**Kick-off: automation training station**

A young training company is opening course rooms for automation technicians. It needs a modular automation training station: a floor-standing model factory that learners wire, program and fault-find. The first two must be in use within five months. We plan on five a year. Parts and labour should stay under €45,000 each.

**What it does**
- It assembles a small product from three different parts, and covers feeding, joining with a measured force, checking and unloading. The parts come apart by hand and go round again.
- One fill lasts 40 products. The finished product may weigh up to 0.2 kg.
- Work travels at 120 mm/s or less, so that people can follow it, and 800 to 1,050 mm above the floor.
- Instructors can move a station with hand tools.

**Where it stands**
- A dry, heated room, 15 to 30 °C, about 1,000 running hours a year.
- It fits a wall bay 2,300 mm long and passes upright through a door 900 mm wide and 2,000 mm high.
- It weighs no more than 260 kg.
- Supply: 230 V, rated 480 W, and compressed air at 6 bar.

**Safety**
- Learners work close to open stations. No working tool may press with more than 150 N.
- Anyone at either end can stop it. It must not restart by itself.
- Control wiring is open to view and touch, but never at mains voltage.

Controls must be the industrial kind that trainees will meet at work.

We have a general machine-building shop with welding, machining, sheet metal, printing and painting. Outside firms supply castings, mouldings, gears, circuit boards, coatings and catalogue automation parts.

The designer's answer:

**What the room and the learners ask**

The door sets the depth and the wall bay sets the length. Learners need three zones: controls they can read, work at hand height, and air and sensors above it. I put the controls in two open bays, a deck over them at 820 mm, and light cages on the deck. The belts then run at 931 mm.

Five stations a year and a first delivery in five months leave no room for tooling. A €5,000 mould would add €1,000 to each station in its first year. So I saw stock profile, cut plates by laser, turn and mill the rest, and buy catalogue drives. A welded steel frame would be stiff, but it needs a fixture and paint, and nobody can move a bracket on it. I use slotted aluminium: 45 mm section for the base, 30 mm above the deck.

The deck could be a drilled plate. At 15 mm it weighs 2.06 × 0.72 × 0.015 × 2,700 = 60 kg, and stations can only sit on its holes. Four hollow slotted planks weigh about 29 kg and give a slot every 60 mm. The control panels are 5 mm aluminium, thick enough for M4 threads, at 1.13 m² × 0.005 × 2,700 = 15 kg. Even 3 mm steel would weigh 27 kg.

**One loop, two laps**

A rotary table would fit the door, but it ties every station to one beat, and learners would never see a queue. A straight line fits 2.3 m, but its empty pallets end up at the wrong end and need a second level to return. I choose a flat loop: two long lanes 360 mm apart, joined by cross lanes.

Pallets must turn four corners. Lift-and-turn units would add a drive at each. Instead each pallet rides on two round 58 mm shoes between fences 59 to 59.5 mm apart, and the shoes steer it round.

The product is a 40 mm base, a 5 mm ball and a 30 mm lid. Base and lid are turned acetal. The lid has 0.4 mm of clearance in its recess, so it comes out by hand. Joining needs two presses: one seats the base in its nest, the other sends the lid home. Two heads would double the dearest station, so the cost aim decides for one head and two laps. A swinging gate sends lidded parts through a short bypass, past the base magazines.

The long lanes have two 18 mm belts with a gap, through which a stopper's 8 mm pin rises. The cross lanes have one 50 mm band. Each lane has a 60 rpm worm motor on a 30 mm roller: π × 31 × 1 rev/s = 97 mm/s. The worst case is six stopped pallets of 0.5 kg on one lane. With friction of 0.5 above and below the belt, that is 2 × 6 × 0.5 × 9.81 × 0.5 = 29 N, or 0.47 N m at 16 mm. The motor gives 1 N m. The front belt must stand while the head presses, as its 141 N would add 2.3 N m. At 1,000 hours a year a roller makes 3.6 million turns, so the rollers run on ball bearings, not plain bushes; on the narrow lanes the motor's shaft carries one end of the driven roller.

**Feeding one part at a time**

A stack over the lane would need two cylinders, one to hold the second part and one to release the first. A shuttle needs one: it draws the lowest part from under the stack to a drop hole, and its tail carries the stack meanwhile. Each hole on the way down is wider than the last (31, 31.6 and 32.4 mm for lids), so a part meets no ledge. The 10 mm lid cylinder pulls 40 N; a full stack of 27 lids weighs under 3 N. Two base magazines hold 23 each, three lid magazines 27 each.

Balls roll from a vibrating bowl through a hose into a one-ball nest. The nest swings 30° to a 4 mm suction cup. At 0.7 bar the cup holds 0.07 × 12.6 = 0.9 N, and the ball weighs 0.005 N.

**Pressing beside open hands**

A 20 mm cylinder at 6 bar would press with 188 N. I feed it through a regulator whose range ends at 4 bar: 0.4 × 314 = 126 N. Learners should keep it above about 1 bar, where the lifting side still pulls 24 N against the head's 15 N. A force cell and a stroke sensor read each press; a missing lid shows as 10 mm of extra stroke.

The head hangs from two roof beams 90 mm apart, with the punch 45 mm outside the nearer one. That beam takes 126 × 135/90 = 189 N. Its bending moment is about 21 N m over 2,490 mm³, or 8 MPa. Beam and front rail together give about half a millimetre by plain beam formulas. That blurs the stroke reading but doesn't hide a missing lid.

The unloader has a 300 mm slide and an 80 mm lift; one of 100 mm would raise the product's top to 1,058 mm, 8 mm above the brief's range. Its gripper closes with 30 N a jaw, so friction of 0.2 holds 12 N against the product's 2 N. The lift pulls up with 104 N against roughly 10 N. The gate needs about 2.5 N × 0.105 m = 0.26 N m to turn a pallet and has 0.5 N m.

**Wires, air and stopping**

All 230 V gear sits in the main switch's housing or in one closed box, with sheathed cords to and between them. Everything else in the open bays is 24 V, including two PLCs, four I/O stations and a network switch. Controls draw 5 A and actuators 8 A, so 13 × 24 = 312 W.

There is a stop button at each front end. Either one drops two contactors through a safety relay and vents the air; a separate reset brings them back. A check valve keeps the head up. Cables rise through deck grommets and slotted ducts, and moving slides are fed by free loops.

**Building and mending it**

Each bay is bolted up alone, while its inner key holes can still be reached, then the two are linked. Panels and controls go in next, then the deck with its posts. Lanes are built on the bench and lowered on. The elastic belts of the six narrow lanes are led round the rollers and welded there. Station plates, magazines and cages follow, then the head, the assembly unit and the unloader, each aligned to a stopped pallet. A motor comes off its lane from behind, with the lane in place.

**Against the brief**

- Length: met, 2,064 of 2,300 mm over the deck's end caps.
- Door: met, 794 of 900 mm from stop buttons to air line, 1,674 of 2,000 mm high.
- Mass: to be weighed. I estimate 200 to 230 kg, inside 260.
- Work height: met on the belts, at 931 mm, and at the unloader, which lifts the product's top to 958 + 80 = 1,038 mm. Stacked parts and balls still come down from above the range. Will the buyer allow that for waiting stock?
- Speed: met on the belts, at 97 mm/s, and to be measured where cylinders carry the parts. At 150 to 300 mm/s the magazine feeds, the two lifts, the assembly unit's slide and the unloader's slide would pass the limit, so their flow controls are set to 110 mm/s, and lower if a peak passes 120. Missed at the ball's nest, which swings at about 500 mm/s (180°/s at 160 mm). It must come down to 120/160 = 0.75 rad/s, or 43°/s. Whether its vane drive still turns evenly has to be tested.
- Three reusable parts, with feeding, measured joining, checking and unloading: met.
- 40 products a fill: met, with room for 46 bases and 81 lids. Only 19 bases and three balls lie in the station itself, so a box with 21 more bases and 80 more balls must come with each one; it isn't in the parts list yet. Of the balls, 37 are for the run and about 40 stay in the hose, below the switch that stops the swing.
- 0.2 kg product: met, gripped with 12 N against 2 N.
- 150 N: not yet shown for the head, the worst tool. Its 126 N plus about 15 N of its own weight leave 9 N for the regulator's tolerance and the blow at 100 mm/s. The peak must be measured, and the regulator's range end lower if it passes 150 N. The unloader's lift is next, at 121 + 10 = 131 N before its own blow at 110 mm/s. Its peak must be measured too, and it needs a regulator if that passes 150 N. The other tools press with 121 N or less. The ball swing's stop lever is no tool, but it pushes 10/0.045 = 222 N against its screw, so a turned aluminium cover encloses lever and screws. Round the hub it leaves a gap of 2 mm, too narrow for a finger.
- Supply: met, 312 W at 24 V, or about 350 W with the power supplies' losses, against a rating of 480 W; air at 6 bar.
- Stopping, restart and touchable wiring: met, by the two buttons, the separate reset and 24 V on all open control wiring.
- Industrial controls: met, with PLCs, Profinet and a safety relay.
- Moving stations with hand tools: partly missed. Most plates and brackets move freely along the slots. Posts and magazines need a new 7.5 mm key hole drilled through the deck, and roof beams need new counterbored holes in their rails. A new stopping place needs holes in the lane's bed and a notch in its side plate, so one is ready on the front lane, after the head, and two on the rear lane, after the lid magazines; anywhere else they must be cut. Two stopped pallets with a pin between them need 60 + 58 + 8 = 126 mm, but the front place lies 87 mm after the head's, and the first rear one 125 mm after the last lid magazine's. Each of these two can replace the stop before it, but not work beside it. Posts, magazines and roof beams must sit on angle brackets with slot nuts instead. How many brackets each of them needs has to be worked out, and tested under the press.
- 15 to 30 °C and 1,000 hours a year: to be tested, above all the life of the belts.
- Five months: still open; delivery times and shop hours have to be planned. Nothing waits for a tool.
- €45,000: not costed; quotes and labour must be added up before release. Stock profile, the single head, one-cylinder magazines and the absence of moulds serve it.

Some weak spots stay open. A seated lid passes under the next magazine with 1.5 mm to spare, so a tilted one will catch: the lid magazines must sit higher, by an amount to be found in trials. With the air vented, the unloader's and the assembly unit's lifts can sink. The unloader's is the heavier and comes down with roughly 10 N, so both need a check valve like the head's. The gripper lets go 9 mm above the output belt, which holds about ten parts in single file; if the loose lid jumps out in tests, that belt must sit higher. A new narrow belt has to be welded on the machine.

The model that follows has neither the angle brackets, the lifts' check valves nor the slower nest yet. I'm holding its release for the brackets and valves, for the test of the nest's drive at 43°/s and for the other open points above.

design.py (build123d, millimetres) builds the pieces and their assembly, and ends with product, the parts list, where each made piece names the folder of its shop programs. Its other words: bodies: what moves as one, the first standing still; joins: how the copies of a body hold; joints: a tree, each at 0 in the pose drawn; stops: copies that meet at the end of a range; couples: gears, screws, belts and cables; cables: drawn only; order: each copy with the way it comes from, and how far; show: about six seconds of the product at work; yearly: how many are made in a year; spec: the ratings, loads, sizes and flows of such a product; drives: what moves each axis; tools: tool points with their payload. Part 1 of 7:

FILE: design.py
"""Modular automation training plant: two control bays, a slotted deck with a pallet loop, and two cages with the stations."""
import math
from collections import defaultdict, namedtuple
from contextlib import contextmanager

from build123d import *


RIGHT, LEFT, BACK, FRONT, UP, DOWN = (Vector(v) for v in ((1, 0, 0), (-1, 0, 0), (0, 1, 0), (0, -1, 0), (0, 0, 1), (0, 0, -1)))

# Fasteners: ISO 261 pitches, ISO 273 holes, heads as (diameter, height, key)
PITCH = {3: 0.5, 4: 0.7, 5: 0.8, 6: 1, 8: 1.25, 10: 1.5}
CLEAR = {3: 3.4, 4: 4.5, 5: 5.5, 6: 6.6, 8: 8.4}
CAP_HEAD = {3: (5.5, 3, 2.5), 4: (7, 4, 3), 5: (8.5, 5, 4), 6: (10, 6, 5), 8: (13, 8, 6)}
BUTTON_HEAD = {3: (5.7, 1.65, 2), 4: (7.6, 2.2, 2.5), 5: (9.5, 2.75, 3), 6: (10.5, 3.3, 4), 8: (14, 4.4, 5), 10: (17.5, 5.5, 6)}
SUNK_HEAD = {4: (8.96, 2.48, 2.5), 5: (11.2, 3.1, 3), 8: (17.92, 4.96, 5)}
HEX_HEAD = {6: (10, 4)}  # across flats, height
THIN_NUT = {4: (7, 2), 6: (10, 3), 12: (18, 6), 16: (24, 8), 18: (24, 4)}

# T-slot profiles: slot 10 in the 45 series, slot 8 in the 30 series
Slot = namedtuple("Slot", "opening lip cavity wall floor depth")
SLOT_8, SLOT_10 = Slot(8.2, 2.1, 16.5, 5, 8.5, 9), Slot(10.2, 4.5, 20, 9.5, 10, 14.5)
BASE, CAGE = 45, 30
BASE_CORE, CAGE_CORE, CORE_TAP, KEY_HOLE, BOLT_SINK = 8.5, 6.8, 23, 7.5, 14
CUBE_WALL, CUBE_BORE = 3.5, 14.4

# Base frames
HALF_LENGTH, DEPTH, BAY_GAP = 1000, 690, 50
DECK_Z, PLANK_W, PLANK_T, PLANK_SKIN, DECK_L, DECK_PITCH = 820, 180, 22.5, 2, 2060, 60
FOOT_D, FOOT_H, POST_Z = 80, 26, 35
PLANK_CAP_T = 2  # caps cover the planks' sawn ends
BASE_TOP = DECK_Z - PLANK_T
OUTER_X, INNER_X = HALF_LENGTH - BASE / 2, (BAY_GAP + BASE) / 2
POST_XS, POST_YS = (-OUTER_X, -INNER_X, INNER_X, OUTER_X), (BASE / 2, DEPTH - BASE / 2)
LOW_Z, HIGH_Z, LINK_ZS = 160, BASE_TOP - BASE / 2, (205, 720)
LONG_RAIL, CROSS_RAIL = OUTER_X - INNER_X - BASE, DEPTH - 2 * BASE
PLANK_YS = [CAGE / 2 + DECK_PITCH + k * PLANK_W for k in range(4)]
PLANK_SINK_D, PLANK_SINK = 18, 5.5  # for the uprights' screws
PLANK_FIX = (30, 30, -30, -30)  # screws beside each plank's middle
GROMMET_D, GROMMETS = 32, [(485, 105), (-300, 405), (-780, 585), (660, 585), (360, 405)]

# Control bays
BEARER_W, BEARER_T, BEARER_XS, UPRIGHT_OFF = 90, 10, (-832, -520, -215, 258, 785), 30
BEARER_TOP = LOW_Z - BASE / 2
UPRIGHT_Y, REAR_UPRIGHT_Y = 195, 555
LEFT_UPRIGHTS, RIGHT_UPRIGHTS = [x - UPRIGHT_OFF for x in BEARER_XS[:2]], [x - UPRIGHT_OFF for x in BEARER_XS[3:]]
REAR_UPRIGHTS = [x + UPRIGHT_OFF for x in BEARER_XS[1:3]]
UPRIGHTS = [(x, UPRIGHT_Y) for x in LEFT_UPRIGHTS + RIGHT_UPRIGHTS] + [(x, REAR_UPRIGHT_Y) for x in REAR_UPRIGHTS]
SHEET, PANEL_T = 2, 5
PANEL_Y, PANEL_Z, PANEL_FIX = UPRIGHT_Y - CAGE / 2, (216, 795), (250, 735)
LEFT_PANEL, RIGHT_PANEL = (-953, -535), (72, 947)
TRAY_DEPTH, TRAY_LEG, TRAY_Z, TRAY_FIX = 140, 32, LOW_Z + BASE / 2, 20
REAR_PANEL, REAR_PANEL_Z, REAR_PANEL_FIX = (-760, -80), (340, 745), (355, 735)
SIDE_PANEL, SIDE_PANEL_FIX = (596, 655), 220
RAIL_SHORT, RAIL_LONG, RAIL_FIX, BACKING_H, BACKING_FIX = 372, 637, 30, 130, 45
IO_RAILS = [(-950, RAIL_SHORT, 632), (118, RAIL_LONG, 632), (572, RAIL_SHORT, 370)]  # left end, length, height
PLC_RAILS = [(-945, 370, 381), (103, 464, 381)]
IO_HEAD, IO_PITCH, IO_H, IO_D = 45, 15, 120, 75
IO_STATIONS = [(-945, 632, 14), (132, 632, 16), (428, 632, 18), (630, 370, 13)]  # left end, height, modules
PANEL_WAYS = [(-760, 535), (305, 535), (625, 535), (800, 275), (441, 272)]  # where cables come through to the four stations and to the network switch
PANEL_HOLE, PANEL_HOLES = 25, PANEL_WAYS[:1] + PANEL_WAYS[3:]
ENTRY_H, ENTRY_LIP, ENTRIES = 44, 4, list(zip(("Short", "Long"), (172, 242), PANEL_WAYS[1:3]))
SPARE_HOLES = [(-660, 505), (98, 535), (98, 685), (800, 555), (800, 665), (830, 665), (905, 505), (920, 665)]
PLC_SIZE, PLC_XS, SWITCH_X, SWITCH_PLUGS = (180, 125, 130), (-835, 250), PANEL_WAYS[4][0], (18, 0, -18)
CASE_X, CASE_Y, CASE_SIZE, CASE_FOOT, CASE_FEET = -310, 10, (440, 380, 132), 6, [(x, y) for x in (-150, 150) for y in (70, 340)]
SHELF_Z, SHELF_W, SHELF_Y, SHELF_LIP, SHELF_FIX, SHELF_LEG = 327, 446, 3, 35, 22, 205
SHELF_D = REAR_UPRIGHT_Y - CAGE / 2 - SHELF_Y
STRIP_XS, STRIP_FIX = (-85, 10, 145), 26

# Power: all 230 V gear is shut in the main switch's housing or in the mains box behind the power panel
POWER_Y, RAIL_POWER, MAINS_RAIL_Z, LOW_RAIL_Z, SAFETY_X = REAR_UPRIGHT_Y - CAGE / 2, 240, 650, 410, -632
MAINS_X, MAINS_Z, MAINS_BOX, MAINS_WALL, MAINS_SEAM, MAINS_FIX = -337, 630, (260, 220, 135), 3, 65, (100, 85)
LID_FIX, LID_GRIP = (MAINS_BOX[0] / 2 - 7, MAINS_BOX[1] / 2 - 7), 32
POWER_RAILS = [(MAINS_X, MAINS_RAIL_Z, MAINS_WALL), (MAINS_X, LOW_RAIL_Z, 0), (SAFETY_X, LOW_RAIL_Z, 0)]  # middle, height, distance from the panel
POWER_GEAR = [[("Mains terminals", -442), ("Residual current device", -408), ("Circuit breaker", -379), ("Power supply", -330), ("Power supply", -255)],
              [("Earth terminals", -412), ("Switched terminal row", -345), ("Terminal row", -260)],
              [("Safety relay", -720), ("Contactor", -640), ("Contactor", -570)]]
GEAR_SIZES = {"Mains terminals": (30, 60, 50, 5), "Residual current device": (36, 90, 76, 2), "Circuit breaker": (18, 90, 76, 2), "Power supply": (63, 125, 114, 4),
              "Earth terminals": (30, 60, 50, 3), "Switched terminal row": (80, 60, 50, 10), "Terminal row": (80, 60, 50, 10),
              "Safety relay": (45, 100, 115, 6), "Contactor": (45, 80, 90, 4)}  # width, height, depth, poles
GLAND_D, GLAND_SEAT, GLAND_H, GLAND_OUT, GLAND_XS = 16, 8, 25, 45, (-442, -412, -330, -255)  # mains, earth, actuator rail, control rail
MAIN_SWITCH, MAIN_SWITCH_AT, SWITCH_GLANDS = (72, 90, 55), (BASE / 2 - OUTER_X, 340, 685), [(20, 25), (-20, 25)]
EARTH_STUD, UPRIGHT_LUG_Z, WASHER_T, LUG_T, LUG_L = (-450, 470), 345, 1.4, 0.8, 21.5
PLUG_AT, PLUG_D, CORD_CLAMP, CLAMP_FIX, CLAMP_H = (-720, 720), 36, (-680, 520), 11, 15

# Cages and station frames
CAGE_XS, CAGE_YS, ROOF_Z = (-987, -22, 22, 987), (CAGE / 2, DEPTH - CAGE / 2), 1475
ROOF_UNDER, ROOF_TOP = ROOF_Z - CAGE / 2, ROOF_Z + CAGE / 2
ROOF_RAIL, ROOF_BEAM = CAGE_XS[3] - CAGE_XS[2] - CAGE, DEPTH - 2 * CAGE
READER_HANGER_X, READER_HANGER_Z, READER_BEAM_Z = -350, 1280, 1342
HANGER_XS, SERVICE_BEAM_Z, DUCT_BEAM_Z = (432, 765), 1260, 1180
PORTAL_XS, PORTAL_Y, PORTAL_Z, PORTAL_LOW_Z = (272, 460), 435, 1385, 1180
CAMERA_X, FEEDER_X = 196, 552
RISER_XS, RISER_DUCTS = (724, 799, 909), [(0, -1), (0, 1), (1, 1), (2, -1)]  # each duct's upright and side
RISER_VALVE_Z, RISER_REGULATOR_Z, ADAPTER_FIX, TRAP_Z = 1005, 1018, [(0, -48), (0, 48)], 1080
SERVICE_XS, SERVICE_Y, SERVICE_TOP = (-600, -370), 615, 1235
SERVICE_PANEL, SERVICE_Z, SERVICE_FIX, SERVICE_DUCT_ZS = (-640, -330), 880, (957, 1185), (1220, 1150)
PUMP_X, PUMP_Z, PUMP_FIX, PUMP_GRIP = -432, 1003, [(-36, 32), (36, -32)], 11

# Conveyors
# stoppers: (cylinder, pin) along the lane; props: further tabs beside the outer plate's notches; anvils: further bed screws under a station; band: width of a single belt; spares: stopping places that are left free
Lane = namedtuple("Lane", "length width tabs stoppers inner_guides outer_guides props anvils band spares", defaults=[(), (), 0, ()])
LANE_W, PLATE_T, ROLLER_D, ROLLER_Z, BELT_T, BELT_W, BELT_GAP = 60, 6, 30, 915, 1, 18, 20
IDLER_AT, DRIVE_BACK, ROLLER_PLAY = 17, 18, 1
BAND_W, WIDE_BELT_W, TENSION, CROWN = 50, 220, 5, 0.2  # the output belt's idler moves TENSION each way; the narrow belts are elastic and need no take-up
PLATE_TOP, PLATE_LOW, EAR_L, EAR_H, TAB_W, TAB_LOW, NOTCH_W, NOTCH_TOP = 15.5, -18, 62, 21.5, 30, -49, 46, 5
BED_T, BED_START, BED_BACK, GUIDE_W, GUIDE_T, GUIDE_IN, GUIDE_MITRE = 10, 35, 36, 10, 5, 0.5, 60
BELT_Z = ROLLER_Z + ROLLER_D / 2 + BELT_T
LEG_D, LEG_H = 14, 42
CHASSIS_Z = DECK_Z + LEG_H + CAGE / 2
FRONT_Y, REAR_Y, LEFT_X, RIGHT_X, BYPASS_X, OUTPUT_X, OUTPUT_Y = 135, 495, -891, 580, -670, 820, 25
LANE_OUT = LANE_W / 2 + PLATE_T
FRONT_START, REAR_START = LEFT_X - LANE_OUT, RIGHT_X + LANE_OUT
MAGAZINE_XS, QUEUE_XS, HEAD_X, ASSEMBLY_X, PICK_X = (-870, -705), (-595, -509), -230, 330, 518
LID_MAGAZINES = [(-159, 26), (76, 22), (159, 16)]  # place and number of lids
# A pallet rides on two round shoes, which steer it round the corners; the leading one is the nest. Its plate passes over the guides
SHOE_D, SHOE_H, SHOE_COLLAR, SHOE_PITCH, NEST_DEPTH, PIN_D, PIN_L = 58, 14, 48, 60, 5, 8, 27
PALLET_X, PALLET_Y, PALLET_T, PALLET_CORNER = (-90, 30), (-58, 42), 5, 6
PALLET_Z = BELT_Z + SHOE_H - PALLET_T
PIN_OFF, PIN_SEAT = (SHOE_D + PIN_D) / 2, PIN_D - 0.03
GUIDE_HOLE, CORNER_GUIDE = 3.6, 604  # ISO 273 coarse; the return lane's last outer bar runs on across the left lane
LOAD_LANE = Lane(926, LANE_W, (146, 791), [(x - FRONT_START, x - FRONT_START + s * PIN_OFF) for x, s in zip((*QUEUE_XS, HEAD_X), (-1, 1, 1))], [(105, 112), (329, 534)], [(0, 926)],
                 (375, 590), [HEAD_X - FRONT_START + x for x in (-35, 35)], spares=[(850, 850 - PIN_OFF)])
WORK_LANE = Lane(543, LANE_W, (70, 408), [(ASSEMBLY_X, ASSEMBLY_X + PIN_OFF)], [(0, 480)], [(0, 543)], (), [ASSEMBLY_X - 35])
REAR_LANE = Lane(1470, LANE_W, (200, 700, 1200), [(REAR_START - x, REAR_START - x + PIN_OFF) for x in (PICK_X, MAGAZINE_XS[1], *[x for x, _ in LID_MAGAZINES])],
                 [(78, 1143), (1317, 90)], [(0, 926), (926, CORNER_GUIDE)], (30, 1400), spares=[(x, x + PIN_OFF) for x in (900, 1050)])
CROSS_LANE = Lane(359, LANE_W, (150, 240), [], [(108, 188)], [(0, 359)], band=BAND_W)
BYPASS_LANE = Lane(286, LANE_W, (62, 190), [], [(30, 188)], [(0, 286)], band=BAND_W)
OUTPUT_LANE = Lane(575, 238, (50, 350), [], [(70, 442)], [(70, 442)], band=WIDE_BELT_W)
LONG_LEGS, CROSS_LEGS, BYPASS_LEGS = (20, 490, 980, 1450), (36, 276), (23, 263)
OUTPUT_XS = [OUTPUT_X + s * (OUTPUT_LANE.width / 2 + PLATE_T + CAGE / 2) for s in (-1, 1)]
OUTPUT_YS, BRIDGE_Z, BARRIER_Z = [OUTPUT_Y + t for t in OUTPUT_LANE.tabs], 1062, 942
MOTOR_HOLES, MOTOR_BOSS, MOTOR_GRIP = [(-35, 15), (-35, -15), (13, -15)], 14, 29.5
BEARING_D, BEARING_BORE, BEARING_W, BEARING_SEAT, STUB_D = 22, 8, 7, 21.99, 8.005  # 608 in an M7 seat on a k5 stub
STUB_SEAT, STUB_SPIGOT, STUD_L, STUD_OUT, JAM_NUT_H = 8, 7.98, 55, 47, 2.5
THIN_D, THIN_BORE, THIN_W, THIN_SEAT, JOURNAL_D = 24, 15, 5, 23.99, 15.005  # 6802 in an M7 seat on a k5 journal
PALLET_SWITCH_L, PALLET_SWITCH_BACK = 16, 23  # in the bed, upstream of a stopped pallet's nest
STOP_BAR_Z, STOP_BAR, STOP_BAR_T = 948, (-14, 10), 5
ARM_T, ARM_Z, ARM_W, ARM_NOSE = 5, 902, 30, 16
HOLDER_W, HOLDER_T, HOLDER_Z, HOLDER_FIX, SENSOR_AT, SENSOR_GAP, SENSOR_L, SENSOR_BACK = 40, 30, (861, 896), -10, (5, 20), 1.5, 60, 0.2
CLEVIS, CLEVIS_SLOT, CLEVIS_FIX, LARGE_SENSOR = (48, 50, 32), (24, 14, 9), [(-18, 0), (18, 0)], (18, 80)
GATE_AT, GATE_Z, GATE_ANGLE, GATE_L, GATE_W, GATE_T, GATE_HUB, GATE_SHAFT, GATE_SET = (-631, 548), 939.2, 45, 105, 16, 3, 16, 6, 9
GATE_BODY, GATE_FIX, GATE_GRIP, GATE_PORTS = (40, (-15, 23), (-22, 18)), 14, 24, (10, -12)
# Station plates lie just under the pallets' plates, on a rail inside the loop
STATION_Y, STATION_Z, STATION_T, STATION_EDGE, STATION_RAIL, STATION_LEG_XS = 255, 930, 5, 177, (-594, 425), (-553, -90, 270)
STATION_TOP, STATION_DUCT_X = STATION_Z + STATION_T, -150
CHECK_XS, CHECK_PLATE, CHECK_DEPTH, CHECK_LEDGE, CHECK_FIX = (QUEUE_XS[1], -335), (-89, 31), 108, -36, (-76, 18)
ASSEMBLY_PLATE, ASSEMBLY_DEPTH, ASSEMBLY_EYES, ASSEMBLY_LEDGE, ASSEMBLY_FIX = (-113, 93), 113, (-93, 73), -30, (-98, 78)
PARK_X, PARK_Y, PARK_LEG_Y, PARK_W, PARK_TONGUE, PARK_YS, PARK_FIX, PARK_LEDGE = -250, 335, 375, 190, 100, (240, 290, 390), 35, 67
LEDGE_L, LEDGE_W, LEDGE_FIX, LEDGE_Y, EYE_BLOCK, EYE_FIX, EYE_Y, EYE_Z = 80, 10, [(-20, 0), (20, 0)], 184, (32, 16, 25), [(-10.5, 0), (10.5, 0)], 203, 951
TENSIONER, JACK_OFF = (25, 32, 26), (-7.5, 9)

# Workpiece
BASE_D, BASE_H, LID_D, LID_H, RECESS = 40, 16, 30, 10, 8.5  # the lid is a slip fit in its recess, so that all three parts go round again
BALL_D, WELL_D, WELL_H = 5, 12, 5.5
NEST_Z = BELT_Z + SHOE_H - NEST_DEPTH
SEAT_Z = NEST_Z + BASE_H - RECESS
WELL_Z = SEAT_Z - WELL_H

# Guided, rodless and round cylinders
Guided = namedtuple("Guided", "bore stroke length width thick guide guide_d rod yoke screw fix rows tool")
STOPPER = Guided(10, 10, 42, 42, 16, 16.5, 5, 4, 6, 4, 9.5, (18,), 9.5)
SHORT_LIFT = Guided(12, 50, 82, 56, 22, 22, 6, 6, 8, 4, 12, (20, 60), 15)
LONG_SLIDE = Guided(16, 100, 135, 64, 26, 24, 10, 8, 8, 4, 14, (20, 110), 14)
PRESS = Guided(20, 80, 120, 82, 32, 31, 12, 10, 10, 5, 18, (20, 100), 18)
YOKE_GAP, PISTON = 1, 8
WORK_SPEED = 110  # mm/s, set at the flow controls of every cylinder that carries parts
Rodless = namedtuple("Rodless", "bore stroke carriage end width height guide guide_d fix port holes")
READER_SLIDE = Rodless(10, 175, 80, 12, 44, 24, 15, 8, (0,), 14, (10, 12))
UNLOAD_SLIDE = Rodless(16, 300, 100, 16, 76, 42, 26, 12, (-13, 13), 29, (22, 20))
SCAN_SLIDE = Rodless(10, 135, 135, 12, 36, 38, 0, 0, (0,), 11, (8, 10))
Round = namedtuple("Round", "bore stroke cap nose pitch nose_l rod out thread ends tail")  # ISO 6432
BASE_FEED = Round(16, 80, 20, 16, 1.5, 17, 6, 38, 16, 52, 16)
LID_FEED = Round(10, 50, 15, 12, 1.25, 12, 4, 28, 12, 46, 0)
UNLOAD_LIFT = Round(16, 80, 20, 16, 1.5, 17, 6, 38, 16, 52, 0)
END_PORTS = (-7, 7)

# Magazines
FEED_STROKE, MAG_Z, MAG_W, MAG_H, MAG_FLOOR, MAG_Y, MAG_FIX = BASE_FEED.stroke, 959, 70, 25, 8, (-57, 184), 30
SHUTTLE_W, SHUTTLE_T, SHUTTLE_Y = 50, 15.8, (-40, 102)
STACK_D, POCKET_D, DROP_D = 41, 41.6, 43  # each hole is wider than the one above, so that a base meets no ledge
MAG_STAND_Y, COLUMN_Y, COVER_T, COVER_Y, COVER_ROWS, TUBE_SEAT = 120, 35, 20, (-48, 116), (-38, 62), 17  # the cover shuts the pocket over its whole stroke
FEED_AXIS, NOSE_T, MAG_TUBE_D, MAG_TUBE_L, TUBE_WALL, STACK = 16, 8, 45, 360, 2, 5
COLUMN_Z = MAG_Z + MAG_H + COVER_T
BED_XS, CORNER_SHIFT = (LEFT_X, MAGAZINE_XS[1]), MAGAZINE_XS[0] - LEFT_X  # the first magazine drops its base in the corner, where two guides hold the pallet while the left belt stands
LID_BED_W, LID_BED_H, LID_BED_Y, LID_BED_FIX, LID_AXIS, LID_NOSE_T = 56, 19, (-43, 135), 23.5, 13, 6
LID_SHUTTLE_W, LID_SHUTTLE_Y, LID_COVER_T, LID_COVER_Y, LID_COVER_ROWS, LID_SEAT = 38, (-30, 70), 15, (-34, 88), (-25, 20), 12
LID_STACK_D, LID_POCKET_D, LID_DROP_D = 31, 31.6, 32.4
LID_TUBE_D, SLEEVE_L, LID_TUBE_L, COLLAR_D, COLLAR_H, COLLAR_DOWN, COLLAR_SET = 35, 106, 150, 42, 54, 29, (5, (-135, -45))
BOARD_W, BOARD_H, BOARD_T, BOARD_RISE, BOARD_FIX = 60, 80, 1.6, 6, [(-15, 34), (15, -34)]
TERMINAL_X, BOARD_TERMINALS = 23, {"PLC": 14, "SENSORS": -15, "VALVES": 19}
BOARDS = [(0, 1295), (0, 1212), (0, 1129), (1, 1295), (1, 1090)]  # column and height
COLUMN_VALVES = [(0, 1390), (1, 1390), (1, 1190)]
VALVE_FIX, VALVE_FLANGE, VALVE_TOP = [(-15, 35), (15, -35)], 6, 48
VALVE_PORTS = [(x, y) for y in (21, 7, -7, -21) for x in (-14, 0)]

# Processing head
HEAD_COLUMN_X, HEAD_Z, HEAD_PLATE_X, HEAD_PLATE_Z, HEAD_PLATE_T = -320, 1163, (-350, -168), (1165, 1300), 10
HEAD_PLATE_Y = FRONT_Y + PRESS.thick / 2
HEAD_COLUMN_Y = HEAD_PLATE_Y + HEAD_PLATE_T + CAGE / 2
# The round column hangs by its flange under two roof beams; two tie rods inside it draw flange, tube and foot together
HEAD_TUBE_D, HEAD_TUBE_WALL, HEAD_TUBE_L, HEAD_FLANGE_D, HEAD_FLANGE_T, HEAD_SPIGOT = 80, 5, 116, 130, 12, 3
HEAD_FLANGE_FIX, TIE_RODS, TIE_ROD_L = (45, 28), [(0, -24), (0, 24)], 150
HEAD_BEAM_X, SECOND_BEAM_X = (HEAD_COLUMN_X + s * HEAD_FLANGE_FIX[0] for s in (-1, 1))
HEAD_FOOT_Z = ROOF_UNDER - HEAD_TUBE_L - 2 * HEAD_FLANGE_T
HEAD_FIX = [(HEAD_COLUMN_X + s * CAGE / 2, z) for s in (-1, 1) for z in (1200, 1285)]
GUARD_T, GUARD_OFF, GUARD_X, GUARD_Z, GUARD_FIX = 3, 54, (-319, -204), (1169, 1274), [(-309, 1248), (-309, 1222)]
GUARD_SIGHT_X, GUARD_SIGHTS, LAMP_AT, LAMP_SIZE = -219, [(14, (1222,)), (5, (1243, 1201, 1180))], (-281, 1267), (68, 10, 6)
SIGN_X, SIGN_Z, SIGN_SIDE = -277, 1176, 78
GAUGES_X, GAUGES_Z, GAUGES_SIZE, GAUGES_FIX, GAUGE_PITCH, GAUGE_RISE = -178, 1253, (46, 152, 30), [(0, 33), (0, -10)], 43, 12
GAUGES_FOOT, GAUGES_FOOT_GRIP, GAUGES_FOOT_FIX = (20, 90, 35), 21, [(0, 18), (0, -35)]
STROKE_SENSOR_X, STROKE_SENSOR, STROKE_SENSOR_FIX, LUG_PLATE_T = -285, (16, 126, 24), (20, 106), 4
CHECK_VALVE_AT, CHECK_VALVE, CHECK_VALVE_FIX, CHECK_VALVE_PORTS = (-333, 1155), (34, 30, 24), [(-10, -8), (10, -8)], (-8, 8)
JUNCTION_Y, JUNCTION_BOX, JUNCTION_FIX = 80, ((9, 39), 50, 60), [(0, -15), (0, 15)]
STEM_D, STEM_L, STEM_FLANGE, FLANGE_T, DISC_D, DISC_T, CELL_SIZE, PUNCH_D, PUNCH_H = 20, 35, 48, 6, 76, 7, (80, 50, 62), 28, 18
HEAD_BAR = 4  # the regulator's range ends here, which keeps the open head under 150 N
READER_X, READER_AT, READER_ARM, READER_T, READER_HOLES, READER_FIX = -325, 129, (33, 50, 165), 4, (57, 92, 127), 156
READER_OFF, READER_TILT, READER_WINDOW = 24, 15, 23  # the arm hangs at the carriage's right end; the reader looks at the middle of the front lane

# Scanning slide under the right service beam
SCAN_X, SCAN_AT, SCAN_OFF, SCAN_BARREL_Z, SCAN_RAIL = 333, 55, 45, 27.5, [(24, 0, 8), (8, 8, 11), (14, 11, 15)]  # the rail's foot, web and head: width, from, to
SCAN_ARM_W, SCAN_ARM_T, HEIGHT_SENSOR, HEIGHT_SENSOR_FIX = 28, 4, (20, (-44, 10), 30), [(0, -36), (0, -20)]

# Assembly unit and ball feed
ADAPTER_T, SLIDE_Z = 8, PORTAL_LOW_Z + CAGE / 2 + 8 + LONG_SLIDE.thick / 2
BALL_Y = FRONT_Y + LONG_SLIDE.stroke
SLIDE_Y = BALL_Y + SHORT_LIFT.thick / 2 + ADAPTER_T + LONG_SLIDE.yoke + YOKE_GAP
LIFT_Z, CUP_H, SUCTION_FLANGE, BRACKET_FIX = 1120, 14, 40, 20
CUP_PRESS, CUP_EYE_X, CUP_EYE, CUP_EYE_FIX = 0.5, -42, (20, 12, 24), [(-6, 0), (6, 0)]  # the cup meets the ball CUP_PRESS before the stroke ends
SUCTION_L = CUP_PRESS + LIFT_Z - YOKE_GAP - SHORT_LIFT.yoke - LUG_PLATE_T - CUP_H - (WELL_Z + BALL_D + SHORT_LIFT.stroke)
SUCTION_PORT = 20
SWING_R, SWING_RIM, SWING_T, SWING_ANGLE, SWING_MARGIN = 160, 170, 5, 30, 6  # its whole sweep lies inside the loop
SWING_X, SWING_Y = ASSEMBLY_X + SWING_R * math.cos(math.radians(SWING_ANGLE)), BALL_Y + SWING_R * math.sin(math.radians(SWING_ANGLE))
NEST_FACE, NEST_D, NEST_FIX, SWING_ARM_W = 138, 5.3, 145, 30  # the nest is one ball deep, and the bar's top holds the queue back
HUB_D, HUB_H, HUB_FLANGE, HUB_FIX, HUB_SET, SWING_SHAFT = 30, 36, 50, 20, 27, 16
DRUM_D, DRUM_H, DRUM_TOP, DRUM_FIX, DRUM_PLATE_T, DRUM_PLATE_X = 120, 110, 1103, 25, 10, (-35, 110)
DRUM_TONGUE, DRUM_PORT_ANGLE, DRUM_PORT_ZS = (-105, 20), 115, (-25, -55)
STOP_R, LEVER_W, STOP_LUG, STOP_GAP = 45, 12, 12, 4
STOP_COVER_D, STOP_COVER_ZS, STOP_COVER_T, STOP_COVER_HOLE, STOP_COVER_SET = 128, (-127, -98), 3, 34, (-103, (-90, 30, 150))
# The balls roll down a hose 8 x 1 from the bowl, through two ring switches, into a nozzle over the swing's nest
HOSE_D, HOSE_BORE, HOSE_BEND, HOSE_SEAT, HOSE_XS = 8, 6, 45, 14, (360, 378)
NOZZLE_X, NOZZLE_W, NOZZLE_Y, NOZZLE_H, NOZZLE_STEP, NOZZLE_GAP, NOZZLE_FIX = SWING_X - SWING_R, 24, (-38, 9), 25, -13, 0.5, [(-6, -26), (6, -26)]
FITTING_H, FITTING_THREAD, RING_T, RING_FIX = 18, 7, 10, [(19, -7), (19, 7)]
FORK_GAP, FORK_T, FORK_FIX = 50, 10, [(-28, -10), (-28, 10)]
CORBEL_D, CORBEL_H, CORBEL_ZS, CORBEL_TOP = 32, 70, (-28, -58), [(-7.5, -9), (7.5, -9)]
FEEDER_FEET, FEEDER_FIX, FEEDER_PLATE, FEEDER_TONGUE = 35, 72, (100, 164), 17
BOWL_R, BOWL_WALL, BOWL_ZS, TRACK_W, TRACK_PITCH, HOOD_H = 72, 3, (108, 156), 8, 15, 20
OUTLET_OFF, OUTLET_L, OUTLET_Z = BOWL_R - BOWL_WALL - TRACK_W / 2, 60, 147
FEEDER_Y = SWING_Y + OUTLET_OFF
VALVE_PLATE_X, VALVE_PLATE_T, PLATE_VALVES = 385, 5, (48, -48)

# Unloader
UNLOAD_Z, UNLOAD_AT, UNLOAD_LIFT_Z, UNLOAD_PLATE_X, UNLOAD_PLATE_T = 1212, 25, 1298, (-40, 45), 10
LIFT_BLOCK_X, LIFT_BLOCK, LIFT_OFF, LIFT_BLOCK_FIX, LIFT_X, LIFT_RODS, LIFT_ROD = (-60, 45), (30, 20), 13, (-26, -2), -46, (14, 33), (8, 160)
BUSH_D, BUSH_L, BUSH_SEAT = 15, 45, 14.99  # LM8L ball bush in an M7 seat
DROP_X = PICK_X + UNLOAD_SLIDE.stroke
UNLOAD_X, UNLOAD_HANGER_X, UNLOAD_HANGER_Z = DROP_X - UNLOAD_AT, DROP_X + (UNLOAD_SLIDE.carriage + UNLOAD_SLIDE.end) / 2, 1170
QUILL_W, QUILL_T, QUILL_HEAD, QUILL_HEAD_T, QUILL_L = 18, 10, (-55, 41), 9, 198
GRIPPER_Z, GRIPPER_SIZE, GRIPPER_FIX, JAW_OUT, JAW_STROKE = 1062, (24, 30, 45), (22, 38), 17, 5
FINGER_SIZE, FINGER_ROOT, FINGER_STEP, FINGER_FIX = (20, 34, 12), 11, 7.2, 5
LINES_Y, LINES_Z, LINE_WAYS, LINE_PITCH, LINE_FIX, LINE_CLAMP_H, LINE_ROOT = 573, 1283, 10, 6, 36, 10, [(0, -8), (0, 8)]
UNLOAD_PLATE_Y = PORTAL_Y + CAGE / 2 + UNLOAD_SLIDE.height + UNLOAD_PLATE_T / 2

# Roof fittings and ducts
BOX_H, BOX_D, BOX_FIX, STOP_W, BUTTON_BOX_W = 68, 53, 22, 68, 110
STOP_X, STOP_FIX, BUTTON_FIX = 958, 20, 30
BUTTON_BOXES = [(-350, 1), (27, 1), (612, -1)]  # place, and the side of its strap
REAR_BOX_X, CONTROLLER_X, AIR_UNIT_X, AIR_UNIT_FIX = -945, 507, 897, [(-56, 0), (38, 0)]
STRAP_W, STRAP_T = 26, 6
STRAP_HOLES = [CAGE / 2 + BOX_H / 2 + s * BOX_FIX for s in (-1, 1)]
DUCT_W, DUCT_H, DUCT_WALL, DUCT_SLOT, DUCT_PITCH = 30, 37, 1.5, 5, 12.5
DUCT_SHORT, DUCT_COLUMN, DUCT_RISER, DUCT_SMALL = 250, 400, 550, (290, 18, 25)
TERMINAL_BOX, TERMINAL_BOX_Z, VACUUM_UNIT = (120, 150, 55), 1060, (94, 86, 40)
CAMERA_BOX, CAMERA_BOX_Y = (30, 40, 42), 200
DISTRIBUTOR, DISTRIBUTOR_X, DECK_VALVES_AT = (26, 130, 24), -480, (-170, 315)
PRESSURE_SWITCH_AT, GAUGE_AXIS, GAUGE_PORT, CAGE_MODULE_X = (-368, 75), 21, (46, 20, 21), 190
DECK_MODULES = [(158, 75), (-450, 315), (-540, 435), (110, 435), (-70, 435)]
MODULE_SIZE, MODULE_FIX, MODULE_PORTS = (130, 30, 22), 58, (-42, -21, 0, 21, 42)


# Features: each adds to, or cuts from, the part that is being built

def frame_at(x=0, y=0, z=0, up=UP, along=None):
    """A place whose z axis points along up and whose x axis points along along."""
    return Plane((x, y, z), x_dir=along if along is not None else BACK if abs(up.X) > 0.9 else UP if abs(up.X) > 0.1 else RIGHT, z_dir=up).location


def block(xs, ys, zs, mode=Mode.ADD, round_by=0):
    with Locations((min(xs), min(ys), min(zs))):
        if not round_by:
            return Box(abs(xs[1] - xs[0]), abs(ys[1] - ys[0]), abs(zs[1] - zs[0]), align=Align.MIN, mode=mode)
    return extrude(outline(corners(xs, ys), round_by, Plane.XY.offset(min(zs))), abs(zs[1] - zs[0]), dir=UP, mode=mode)


def boss(d, start, length, along=UP, mode=Mode.ADD):
    with Locations(frame_at(*start, up=along)):
        Cylinder(d / 2, length, align=(Align.CENTER, Align.CENTER, Align.MIN), mode=mode)


def bore(d, start, length, along=UP):
    boss(d, start, length, along, Mode.SUBTRACT)


def holes(d, spots, depth, z=0):
    if spots:
        with Locations(*[(x, y, z + depth / 2) for x, y in spots]):
            Cylinder(d / 2, abs(depth), mode=Mode.SUBTRACT)


def window(x, y, size, thick):
    block([x + u for u in span(size[0])], [y + v for v in span(size[1])], (0, thick), Mode.SUBTRACT, 2)


def sunk_hole(thread, start, length, along=DOWN):
    """A clearance hole with the countersink for an ISO 10642 head."""
    head = SUNK_HEAD[thread][0] / 2
    bore(CLEAR[thread], start, length, along)
    with Locations(frame_at(*start, up=along)):
        Cone(head, 1, head - 1, align=(Align.CENTER, Align.CENTER, Align.MIN), mode=Mode.SUBTRACT)


def span(size):
    return -size / 2, size / 2


def grid(x, y):
    return [(a, b) for a in (-x, x) for b in (-y, y)]


def corners(xs, ys):
    return [(xs[0], ys[0]), (xs[1], ys[0]), (xs[1], ys[1]), (xs[0], ys[1])]


def outline(points, radius=0, plane=Plane.XY):
    with BuildSketch(plane, mode=Mode.PRIVATE) as sketch:
        Polygon(*points, align=None)
        if radius:
            fillet(sketch.vertices(), radius)
    return sketch.sketch


def hexagon(flats, zs, mode=Mode.ADD):
    points = [polar(flats / math.sqrt(3), 60 * k) for k in range(6)]
    extrude(outline(points, plane=Plane.XY.offset(zs[0])), zs[1] - zs[0], dir=UP, mode=mode)


def polar(radius, degrees):
    return radius * math.cos(math.radians(degrees)), radius * math.sin(math.radians(degrees))


def turned(points):
    """Revolves a profile of (radius, z) about z."""
    revolve(outline(points, plane=Plane.XZ), Axis.Z)


def plate(points, thick, *hole_sets, radius=2):
    """A flat plate; each hole set is (diameter, places)."""
    with BuildPart() as part:
        extrude(outline(points, radius), thick, dir=UP)
        for d, spots in hole_sets:
            holes(d, spots, thick)
    return part.part


# Profile sections, as an outline and its voids

def slotted(width, height, slot, faces):
    """A rectangle with T-slots at the given places on its bottom, right, top and left face."""
    half = [(slot.opening / 2, 0), (slot.opening / 2, slot.lip), (slot.cavity / 2, slot.lip), (slot.cavity / 2, slot.wall), (slot.floor / 2, slot.depth)]
    points, edge = [], 1
    for (cos, sin), places, (long, out) in zip(((1, 0), (0, 1), (-1, 0), (0, -1)), faces, ((width, height), (height, width)) * 2):
        side = [(edge - long / 2, 0)]
        for place in places:
            side += [(place - u, v) for u, v in half] + [(place + u, v) for u, v in half[::-1]]
        points += [(u * cos - (v - out / 2) * sin, u * sin + (v - out / 2) * cos) for u, v in side + [(long / 2 - edge, 0)]]
    return points


Section = namedtuple("Section", "outline voids cores core thread")
CHAMBER = [(5, -9.25), (55, -9.25), (55, 0.25), (49.5, 5.5), (49.5, 9.25), (10.5, 9.25), (10.5, 5.5), (5, 0.25)]
EDGE_CHAMBER = [(65, -9.25), (82, -9.25), (79, -5.5), (79, 5.5), (82, 9.25), (70.5, 9.25), (70.5, 5.5), (65, 0.25)]
PROFILE_45 = Section(slotted(BASE, BASE, SLOT_10, [[0]] * 4), [corners((12.3 * x, 20.2 * x), (12.3 * y, 20.2 * y)) for x, y in grid(1, 1)], [0], BASE_CORE, 10)
PROFILE_30 = Section(slotted(CAGE, CAGE, SLOT_8, [[0]] * 4), [], [0], CAGE_CORE, 8)
PROFILE_60 = Section(slotted(2 * CAGE, CAGE, SLOT_8, [span(CAGE), [0]] * 2),
                     [[(s * x, s * y) for s in (1, -1) for x, y in ((4.5, -12.8), (4.5, -9), (9, -4.5), (9, 4.5), (4.5, 9), (4.5, 12.8))]], span(CAGE), CAGE_CORE, 8)
PROFILE_DECK = Section(slotted(PLANK_W, PLANK_T, SLOT_8, [[], [0], [-DECK_PITCH, 0, DECK_PITCH], [0]]),
                       [[(s * x, y) for x, y in void] for s in (-1, 1) for void in (CHAMBER, EDGE_CHAMBER)], [], 0, 0)


def extrusion(section, length):
    with BuildSketch(mode=Mode.PRIVATE) as sketch:
        Polygon(*section.outline, align=None)
        for void in section.voids:
            Polygon(*void, align=None, mode=Mode.SUBTRACT)
        for x in section.cores:
            with Locations((x, 0)):
                Circle(section.core / 2, mode=Mode.SUBTRACT)
    extrude(sketch.sketch, length, dir=UP)


def profile(section, length, tapped=2, keys=(), bolts=()):
    """A cut length along z with none, its first or both ends tapped.
    keys: (z, way) of holes through which a key reaches a central screw; bolts: (z, side of the head) of counterbored holes."""
    with BuildPart() as part:
        extrusion(section, length)
        for z, depth in ((0, CORE_TAP), (length, -CORE_TAP))[:tapped]:
            holes(section.thread, [(x, 0) for x in section.cores], depth, z)
        for z, way in keys:
            bore(KEY_HOLE, UP * z - way * BASE, 2 * BASE, way)
        for z, side in bolts:
            bore(CLEAR[8], UP * z + side * CAGE / 2, CAGE, -side)
            bore(BOLT_SINK, UP * z + side * CAGE / 2, SLOT_8.depth, -side)
    return part.part


# Base frames and deck

POST_KEYS = [(z - POST_Z, way) for z in (LOW_Z, HIGH_Z) for way in (RIGHT, BACK)]
STANDS = [("Cage post" if abs(x) > CAGE or y > CAGE else "Middle cage post", x, y) for x in CAGE_XS for y in CAGE_YS]
STANDS += [("Bridge post", x, OUTPUT_YS[0]) for x in OUTPUT_XS] + [("Output leg", x, OUTPUT_YS[1]) for x in OUTPUT_XS]
STANDS += [("Portal post", x, PORTAL_Y) for x in PORTAL_XS] + [("Lid stand", x, REAR_Y + MAG_STAND_Y) for x, _ in LID_MAGAZINES]
STANDS += [("Service post", x, SERVICE_Y) for x in SERVICE_XS] + [("Magazine stand", x, REAR_Y + MAG_STAND_Y) for x in BED_XS]
STANDS += [("Cage post", x, CAGE_YS[1]) for x in RISER_XS]
STANDS += [("Station leg", x, STATION_Y) for x in STATION_LEG_XS] + [("Park leg", PARK_X, PARK_LEG_Y)]


def cores_of(piece):
    return (PROFILE_60 if piece == "Magazine stand" else PROFILE_30).cores


def make_outer_post():
    return profile(PROFILE_45, BASE_TOP - POST_Z, 1, POST_KEYS)


def make_inner_post():
    return profile(PROFILE_45, BASE_TOP - POST_Z, 1, POST_KEYS + [(z - POST_Z, RIGHT) for z in LINK_ZS])


def make_long_rail():
    return profile(PROFILE_45, LONG_RAIL)


def make_rack_rail():
    return profile(PROFILE_45, LONG_RAIL, keys=[(CASE_X + s * SHELF_LEG + OUTER_X - BASE / 2, BACK) for s in (-1, 1)])


def make_cross_rail():
    return profile(PROFILE_45, CROSS_RAIL)


def make_frame_link():
    return profile(PROFILE_45, BAY_GAP)


def plank(number):
    """A deck plank: x across, y up, z along the deck."""
    def mine(spots):
        return [Vector(y - PLANK_YS[number], PLANK_T / 2, x + DECK_L / 2) for x, y in spots if abs(y - PLANK_YS[number]) < PLANK_W / 2]

    with BuildPart() as part:
        extrusion(PROFILE_DECK, DECK_L)
        for spot in mine([(x, PLANK_YS[number] + PLANK_FIX[number]) for x in POST_XS]):
            bore(CLEAR[6], spot, PLANK_T, FRONT)
            bore(CAP_HEAD[6][0] + 1, spot, PLANK_T / 2, FRONT)
        for spot in mine([(x + core, y) for piece, x, y in STANDS for core in cores_of(piece)]):
            bore(KEY_HOLE, spot, PLANK_T, FRONT)
        for spot in mine(UPRIGHTS):
            bore(PLANK_SINK_D, spot, PLANK_SINK, FRONT)
            sunk_hole(8, spot + FRONT * PLANK_SINK, PLANK_T, FRONT)
        for spot in mine(GROMMETS):
            bore(GROMMET_D, spot, PLANK_T, FRONT)
    return part.part


def make_front_plank():
    return plank(0)


def make_second_plank():
    return plank(1)


def make_third_plank():
    return plank(2)


def make_rear_plank():
    return plank(3)


# Control bays

def make_bearer():
    return plate(corners(span(BEARER_W), (0, DEPTH)), BEARER_T, (CLEAR[6], [(0, y) for y in POST_YS]),
                 (CLEAR[8], [(-UPRIGHT_OFF, UPRIGHT_Y), (UPRIGHT_OFF, REAR_UPRIGHT_Y)]), radius=0)


def make_bay_upright():
    return profile(PROFILE_30, BASE_TOP - BEARER_TOP)


def rail_spots(left, length, z):
    return [(left + RAIL_FIX, z), (left + length - RAIL_FIX, z)]


def backing_spots(left, length, z):
    return [(x, z + s * BACKING_FIX) for x, _ in rail_spots(left, length, z) for s in (-1, 1)]


def panel(xs, zs, *hole_sets, thick=PANEL_T):
    """A sheet whose origin is its lower left corner, from places measured on the plant."""
    return plate(corners((0, xs[1] - xs[0]), (0, zs[1] - zs[0])), thick, *[(d, [(x - xs[0], z - zs[0]) for x, z in spots if xs[0] < x < xs[1]]) for d, spots in hole_sets])


def bay_panel(xs, uprights):
    tapped = [s for rail in IO_RAILS for s in rail_spots(*rail)] + [s for rail in IO_RAILS + PLC_RAILS for s in backing_spots(*rail)]
    with BuildPart() as part:
        add(panel(xs, PANEL_Z, (CLEAR[5], [(x, z) for x in uprights for z in PANEL_FIX] + SPARE_HOLES), (4, tapped), (PANEL_HOLE, PANEL_HOLES)))
        for _, length, (x, z) in ENTRIES:
            if xs[0] < x < xs[1]:
                window(x - xs[0], z - PANEL_Z[0], (length, ENTRY_H), PANEL_T)
    return part.part


def make_left_panel():
    return bay_panel(LEFT_PANEL, LEFT_UPRIGHTS)


def make_right_panel():
    return bay_panel(RIGHT_PANEL, RIGHT_UPRIGHTS)


def make_power_panel():
    tapped = [s for x, z, _ in POWER_RAILS for s in rail_spots(x - RAIL_POWER / 2, RAIL_POWER, z)] + [(MAINS_X + x, MAINS_Z + z) for x, z in grid(*MAINS_FIX)]
    return panel(REAR_PANEL, REAR_PANEL_Z, (CLEAR[5], [(x, z) for x in REAR_UPRIGHTS for z in REAR_PANEL_FIX]), (CLEAR[6], [EARTH_STUD]),
                 (4, tapped + [(CORD_CLAMP[0], CORD_CLAMP[1] + z) for z in span(2 * CLAMP_FIX)]))


def lug_spots(size):
    """The fixing holes of a flanged box."""
    return [(0, s * (size[1] / 2 + 8)) for s in (-1, 1)]


SWITCH_PLATE_FIX = [(-28, 0), (28, 0)]


def make_switch_plate():
    """Hangs from the left cross rail, so that the main switch is worked from outside the frame."""
    drop = MAIN_SWITCH_AT[2] - HIGH_Z
    return plate(corners(span(MAIN_SWITCH[0] + 8), (drop - MAIN_SWITCH[1] / 2 - 18, 15)), PANEL_T, (CLEAR[6], SWITCH_PLATE_FIX), (4, [(x, drop + y) for x, y in lug_spots(MAIN_SWITCH)]))


def make_side_panel():
    return plate(corners(*map(span, SIDE_PANEL)), SHEET, (CLEAR[6], grid(SIDE_PANEL_FIX, (HIGH_Z - LOW_Z) / 2)))


def backing(length):
    return plate(corners((0, length), span(BACKING_H)), SHEET, (CLEAR[4], rail_spots(0, length, 0) + backing_spots(0, length, 0)))


def make_short_backing():
    return backing(RAIL_SHORT)


def make_long_backing():
    return backing(RAIL_LONG)


def folded(xs, depth, first, second=0, thick=SHEET):
    """A sheet on z = 0 from y = 0 to depth, with a flange of height first at y = 0 and one of height second at the far edge; the inner radius is its thickness."""
    with BuildSketch(Plane.YZ.offset(xs[0]), mode=Mode.PRIVATE) as sketch:
        far = [(depth, second), (depth - thick, second), (depth - thick, thick)] if second else [(depth, thick)]
        Polygon((0, first), (0, 0), (depth, 0), *far, (thick, thick), (thick, first), align=None)
        for level, radius in ((0, 2 * thick), (thick, thick)):
            fillet([v for v in sketch.vertices() if abs(v.Y - level) < 0.01 and (second or v.X < depth / 2)], radius)
    extrude(sketch.sketch, xs[1] - xs[0], dir=RIGHT)


def tray(xs, uprights):
    with BuildPart() as part:
        folded((0, xs[1] - xs[0]), TRAY_DEPTH, TRAY_LEG)
        for x in uprights:
            bore(CLEAR[5], (xs[1] - x, 0, TRAY_FIX), SHEET, BACK)
    return part.part


def make_left_tray():
    return tray(LEFT_PANEL, LEFT_UPRIGHTS)


def make_right_tray():
    return tray(RIGHT_PANEL, RIGHT_UPRIGHTS)


def make_rack_shelf():
    with BuildPart() as part:
        folded(span(SHELF_W), SHELF_D, SHELF_LIP, SHELF_LIP)
        holes(CLEAR[8], [(s * SHELF_LEG, POST_YS[0] - SHELF_Y) for s in (-1, 1)], SHEET)
        holes(CLEAR[5], [(x, y + CASE_Y - SHELF_Y) for x, y in CASE_FEET], SHEET)
        for x in REAR_UPRIGHTS:
            bore(CLEAR[5], (CASE_X - x, SHELF_D, SHELF_FIX), SHEET, FRONT)
        for x in STRIP_XS:
            for s in (-1, 1):
                bore(CLEAR[4], (s * STRIP_FIX - x, 0, SHELF_FIX), SHEET, BACK)
    return part.part


def make_shelf_leg():
    return profile(PROFILE_30, SHELF_Z - SHEET - LOW_Z - BASE / 2)


# Cages and station frames

def make_cage_post():
    return profile(PROFILE_30, ROOF_UNDER - DECK_Z)


def make_middle_cage_post():
    return profile(PROFILE_30, ROOF_UNDER - DECK_Z, keys=[(z - DECK_Z, RIGHT) for z in (READER_BEAM_Z, SERVICE_BEAM_Z)])


LEFT_BEAMS = [("Head beam", HEAD_BEAM_X), ("Roof beam", SECOND_BEAM_X)]
RIGHT_BEAMS = [("Camera beam", CAMERA_X), ("Roof beam", FEEDER_X), ("Unloader beam", UNLOAD_HANGER_X)]


def roof_rail(post, beams, outside, hangers=()):
    """A rail that runs to the right from a post; its own x points to the rear and its y up."""
    start = post + CAGE / 2
    return profile(PROFILE_30, ROOF_RAIL, bolts=[(x - start, outside) for _, x in beams] + [(x - start, BACK) for x in hangers])


def make_front_left_rail():
    return roof_rail(CAGE_XS[0], LEFT_BEAMS, LEFT, [READER_HANGER_X])


def make_rear_left_rail():
    return roof_rail(CAGE_XS[0], LEFT_BEAMS, RIGHT)


def make_front_right_rail():
    return roof_rail(CAGE_XS[2], RIGHT_BEAMS, LEFT, HANGER_XS)


def make_rear_right_rail():
    return roof_rail(CAGE_XS[2], RIGHT_BEAMS, RIGHT, RISER_XS)


def make_roof_beam():
    return profile(PROFILE_30, ROOF_BEAM)


def make_end_beam():
    return profile(PROFILE_30, ROOF_BEAM, bolts=[(REAR_Y + COLUMN_Y - CAGE, RIGHT)])


def make_head_beam():
    return profile(PROFILE_30, ROOF_BEAM, bolts=[(REAR_Y + COLUMN_Y - CAGE, LEFT)])


def make_camera_beam():
    return profile(PROFILE_30, ROOF_BEAM, bolts=[(FRONT_Y - CAGE, BACK)])


def make_unloader_beam():
    return profile(PROFILE_30, ROOF_BEAM, bolts=[(PORTAL_Y - CAGE, BACK)])


def make_tie_beam():
    return profile(PROFILE_30, HEAD_BEAM_X - CAGE_XS[0] - CAGE, bolts=[(x + core - CAGE_XS[0] - CAGE / 2, BACK) for x in MAGAZINE_XS for core in PROFILE_60.cores])

def make_reader_hanger():
    return profile(PROFILE_30, ROOF_UNDER - READER_HANGER_Z, bolts=[(READER_BEAM_Z - READER_HANGER_Z, LEFT)])


def make_reader_beam():
    return profile(PROFILE_30, CAGE_XS[1] - READER_HANGER_X - CAGE)


def make_service_beam():
    return profile(PROFILE_30, HANGER_XS[0] - CAGE_XS[2] - CAGE)


def make_inner_hanger():
    return profile(PROFILE_30, ROOF_Z - DUCT_BEAM_Z - CAGE, bolts=[(SERVICE_BEAM_Z - DUCT_BEAM_Z - CAGE / 2, RIGHT)])


def make_outer_hanger():
    return profile(PROFILE_30, ROOF_Z - DUCT_BEAM_Z - CAGE)


def make_duct_beam():
    return profile(PROFILE_30, HANGER_XS[1] - HANGER_XS[0] - CAGE)


def make_unloader_hanger():
    return profile(PROFILE_30, ROOF_UNDER - UNLOAD_HANGER_Z)


def make_portal_post():
    return profile(PROFILE_30, PORTAL_Z - CAGE / 2 - DECK_Z, bolts=[(PORTAL_LOW_Z - DECK_Z, LEFT)])


def make_portal_rail():
    return profile(PROFILE_30, PORTAL_XS[1] - PORTAL_XS[0] - CAGE)


def make_service_post():
    return profile(PROFILE_30, SERVICE_TOP - DECK_Z, 1)


def make_service_panel():
    spare = [(SERVICE_PANEL[0] + 20 + 45 * k, z) for k in range(3) for z in (935, 980, 1025)]
    return panel(SERVICE_PANEL, (SERVICE_Z, SERVICE_TOP), (CLEAR[5], [(x, z) for x in SERVICE_XS for z in SERVICE_FIX] + spare), (4, [(PUMP_X + x, PUMP_Z + z) for x, z in PUMP_FIX]))


def make_box_strap():
    return plate(corners(span(STRAP_W), (-12, STRAP_HOLES[1] + 9)), STRAP_T, (CLEAR[5], [(0, 0)]), (CLEAR[4], [(0, y) for y in STRAP_HOLES]))


# Conveyors

def chassis(length, legs):
    with BuildPart() as part:
        extrusion(PROFILE_60, length)
        for z in legs:
            bore(CLEAR[6], (0, CAGE / 2, z), CAGE, FRONT)
    return part.part


def make_long_chassis():
    return chassis(REAR_LANE.length, LONG_LEGS)


def make_cross_chassis():
    return chassis(CROSS_LANE.length, CROSS_LEGS)


def make_bypass_chassis():
    return chassis(BYPASS_LANE.length, BYPASS_LEGS)


def ring(outer, inner, height, edge=0.5):
    with BuildPart() as part:
        turned([(inner / 2, 0), (outer / 2 - edge, 0), (outer / 2, edge), (outer / 2, height - edge), (outer / 2 - edge, height), (inner / 2, height)])
    return part.part


def make_pillar():
    return ring(LEG_D, CLEAR[6], LEG_H)


def spread(first, last, most):
    """Evenly spaced places no more than most apart."""
    gaps = math.ceil((last - first) / most)
    pitch = (last - first) // gaps
    return [(first + last - pitch * gaps) / 2 + k * pitch for k in range(gaps + 1)]


def bed_screws(lane):
    return spread(BED_START + (15 if lane.width == LANE_W else 45), lane.length - 121, 460) + list(lane.anvils)


def tabs_of(lane, inner):
    return lane.tabs if inner else lane.tabs + lane.props


def stops_of(lane):
    """The stoppers' places, and after them the spare ones."""
    return [*lane.stoppers, *lane.spares]


def guide_screws(length):
    end = 30 if length > 100 else 15
    return spread(end + LANE_W * (length == CORNER_GUIDE), length - end, 480)


def side_plate(lane, inner):
    """x along the lane, y up from the rollers' axes. The inner plate carries the motor, the outer one lets the stoppers in."""
    drive, bed_y, wide = lane.length - DRIVE_BACK, (ROLLER_D - BED_T) / 2, lane.width != LANE_W
    steps = sorted([(x, TAB_W, TAB_LOW) for x in tabs_of(lane, inner)] + [(x, NOTCH_W, NOTCH_TOP) for x, _ in stops_of(lane) if not inner])
    points = [(0, PLATE_TOP), (0, PLATE_LOW)]
    for x, width, y in steps:
        points += [(x - width / 2, PLATE_LOW), (x - width / 2, y), (x + width / 2, y), (x + width / 2, PLATE_LOW)]
    ear = lane.length - EAR_L
    points += [(ear, PLATE_LOW), *corners((ear, lane.length), (-EAR_H, EAR_H)), (ear, PLATE_TOP)] if inner else [(lane.length, PLATE_LOW), (lane.length, PLATE_TOP)]
    with BuildPart() as part:
        extrude(outline(points, 0.8), PLATE_T, dir=UP)
        if wide:
            with BuildSketch(), Locations((IDLER_AT, 0)):
                SlotCenterToCenter(2 * TENSION, CLEAR[5])
            extrude(amount=PLATE_T, mode=Mode.SUBTRACT)
        else:
            holes(STUB_SEAT, [(IDLER_AT, 0)], PLATE_T)
        holes(CLEAR[5], [(x, CHASSIS_Z - ROLLER_Z) for x in tabs_of(lane, inner)], PLATE_T)
        holes(CLEAR[4], [(x, bed_y) for x in bed_screws(lane)], PLATE_T)
        holes((THIN_SEAT if wide else MOTOR_BOSS) if inner else STUB_SEAT, [(drive, 0)], PLATE_T)
        holes(4, [(drive + x, y) for x, y in MOTOR_HOLES if inner], PLATE_T)
        for start, length in lane.inner_guides if inner else lane.outer_guides:
            for x in guide_screws(length):
                bore(3, (start + (x if inner else length - x), PLATE_TOP, PLATE_T / 2), 6.5, FRONT)
    return part.part


def pallet_switches(lane):
    """One under each stopped pallet."""
    return [max(pin - PIN_OFF - PALLET_SWITCH_BACK, BED_START + 15) for _, pin in stops_of(lane)]


def lane_bed(lane):
    with BuildPart() as part:
        block((BED_START + TENSION * (lane.width != LANE_W), lane.length - BED_BACK), span(lane.width), span(BED_T))
        holes(PIN_D + 1, [(x, 0) for _, x in stops_of(lane)], BED_T, -BED_T / 2)
        holes(8, [(x, 0) for x in pallet_switches(lane)], BED_T, -BED_T / 2)  # M8 x 1 for an IEC 60947-5-2 switch
        for x in bed_screws(lane):
            for way in (FRONT, BACK):
                bore(4, RIGHT * x - way * lane.width / 2, 12, way)
    return part.part


def guide(length, mitre=GUIDE_MITRE, width=GUIDE_W, proud=GUIDE_IN):
    """The lane lies toward -y; a bar that begins beside a gap has mitred ends, which lead the shoes in."""
    near, lead = -PLATE_T / 2 - proud, width * math.tan(math.radians(mitre))
    return plate([(lead, near), (length - lead, near), (length, near + width), (0, near + width)], GUIDE_T, (GUIDE_HOLE, [(x, 0) for x in guide_screws(length)]), radius=0)


def make_load_inner_plate():
    return side_plate(LOAD_LANE, inner=True)


def make_load_outer_plate():
    return side_plate(LOAD_LANE, inner=False)


def make_load_bed():
    return lane_bed(LOAD_LANE)


def make_work_inner_plate():
    return side_plate(WORK_LANE, inner=True)


def make_work_outer_plate():
    return side_plate(WORK_LANE, inner=False)


def make_work_bed():
    return lane_bed(WORK_LANE)


def make_cross_inner_plate():
    return side_plate(CROSS_LANE, inner=True)


def make_cross_outer_plate():
    return side_plate(CROSS_LANE, inner=False)


def make_cross_bed():
    return lane_bed(CROSS_LANE)


def make_bypass_inner_plate():
    return side_plate(BYPASS_LANE, inner=True)


def make_bypass_outer_plate():
    return side_plate(BYPASS_LANE, inner=False)


def make_bypass_bed():
    return lane_bed(BYPASS_LANE)


def make_output_inner_plate():
    return side_plate(OUTPUT_LANE, inner=True)


def make_output_outer_plate():
    return side_plate(OUTPUT_LANE, inner=False)


def make_output_bed():
    return lane_bed(OUTPUT_LANE)


def make_return_inner_plate():
    return side_plate(REAR_LANE, inner=True)


def make_return_outer_plate():
    return side_plate(REAR_LANE, inner=False)


def make_return_bed():
    return lane_bed(REAR_LANE)


def make_guide_bar_112():
    return guide(112)


def make_guide_bar_188():
    return guide(188)


def make_guide_bar_359():
    return guide(359, mitre=0)


def make_guide_bar_442():
    return guide(442)


def make_guide_bar_480():
    return guide(480)


def make_guide_bar_534():
    return guide(534)
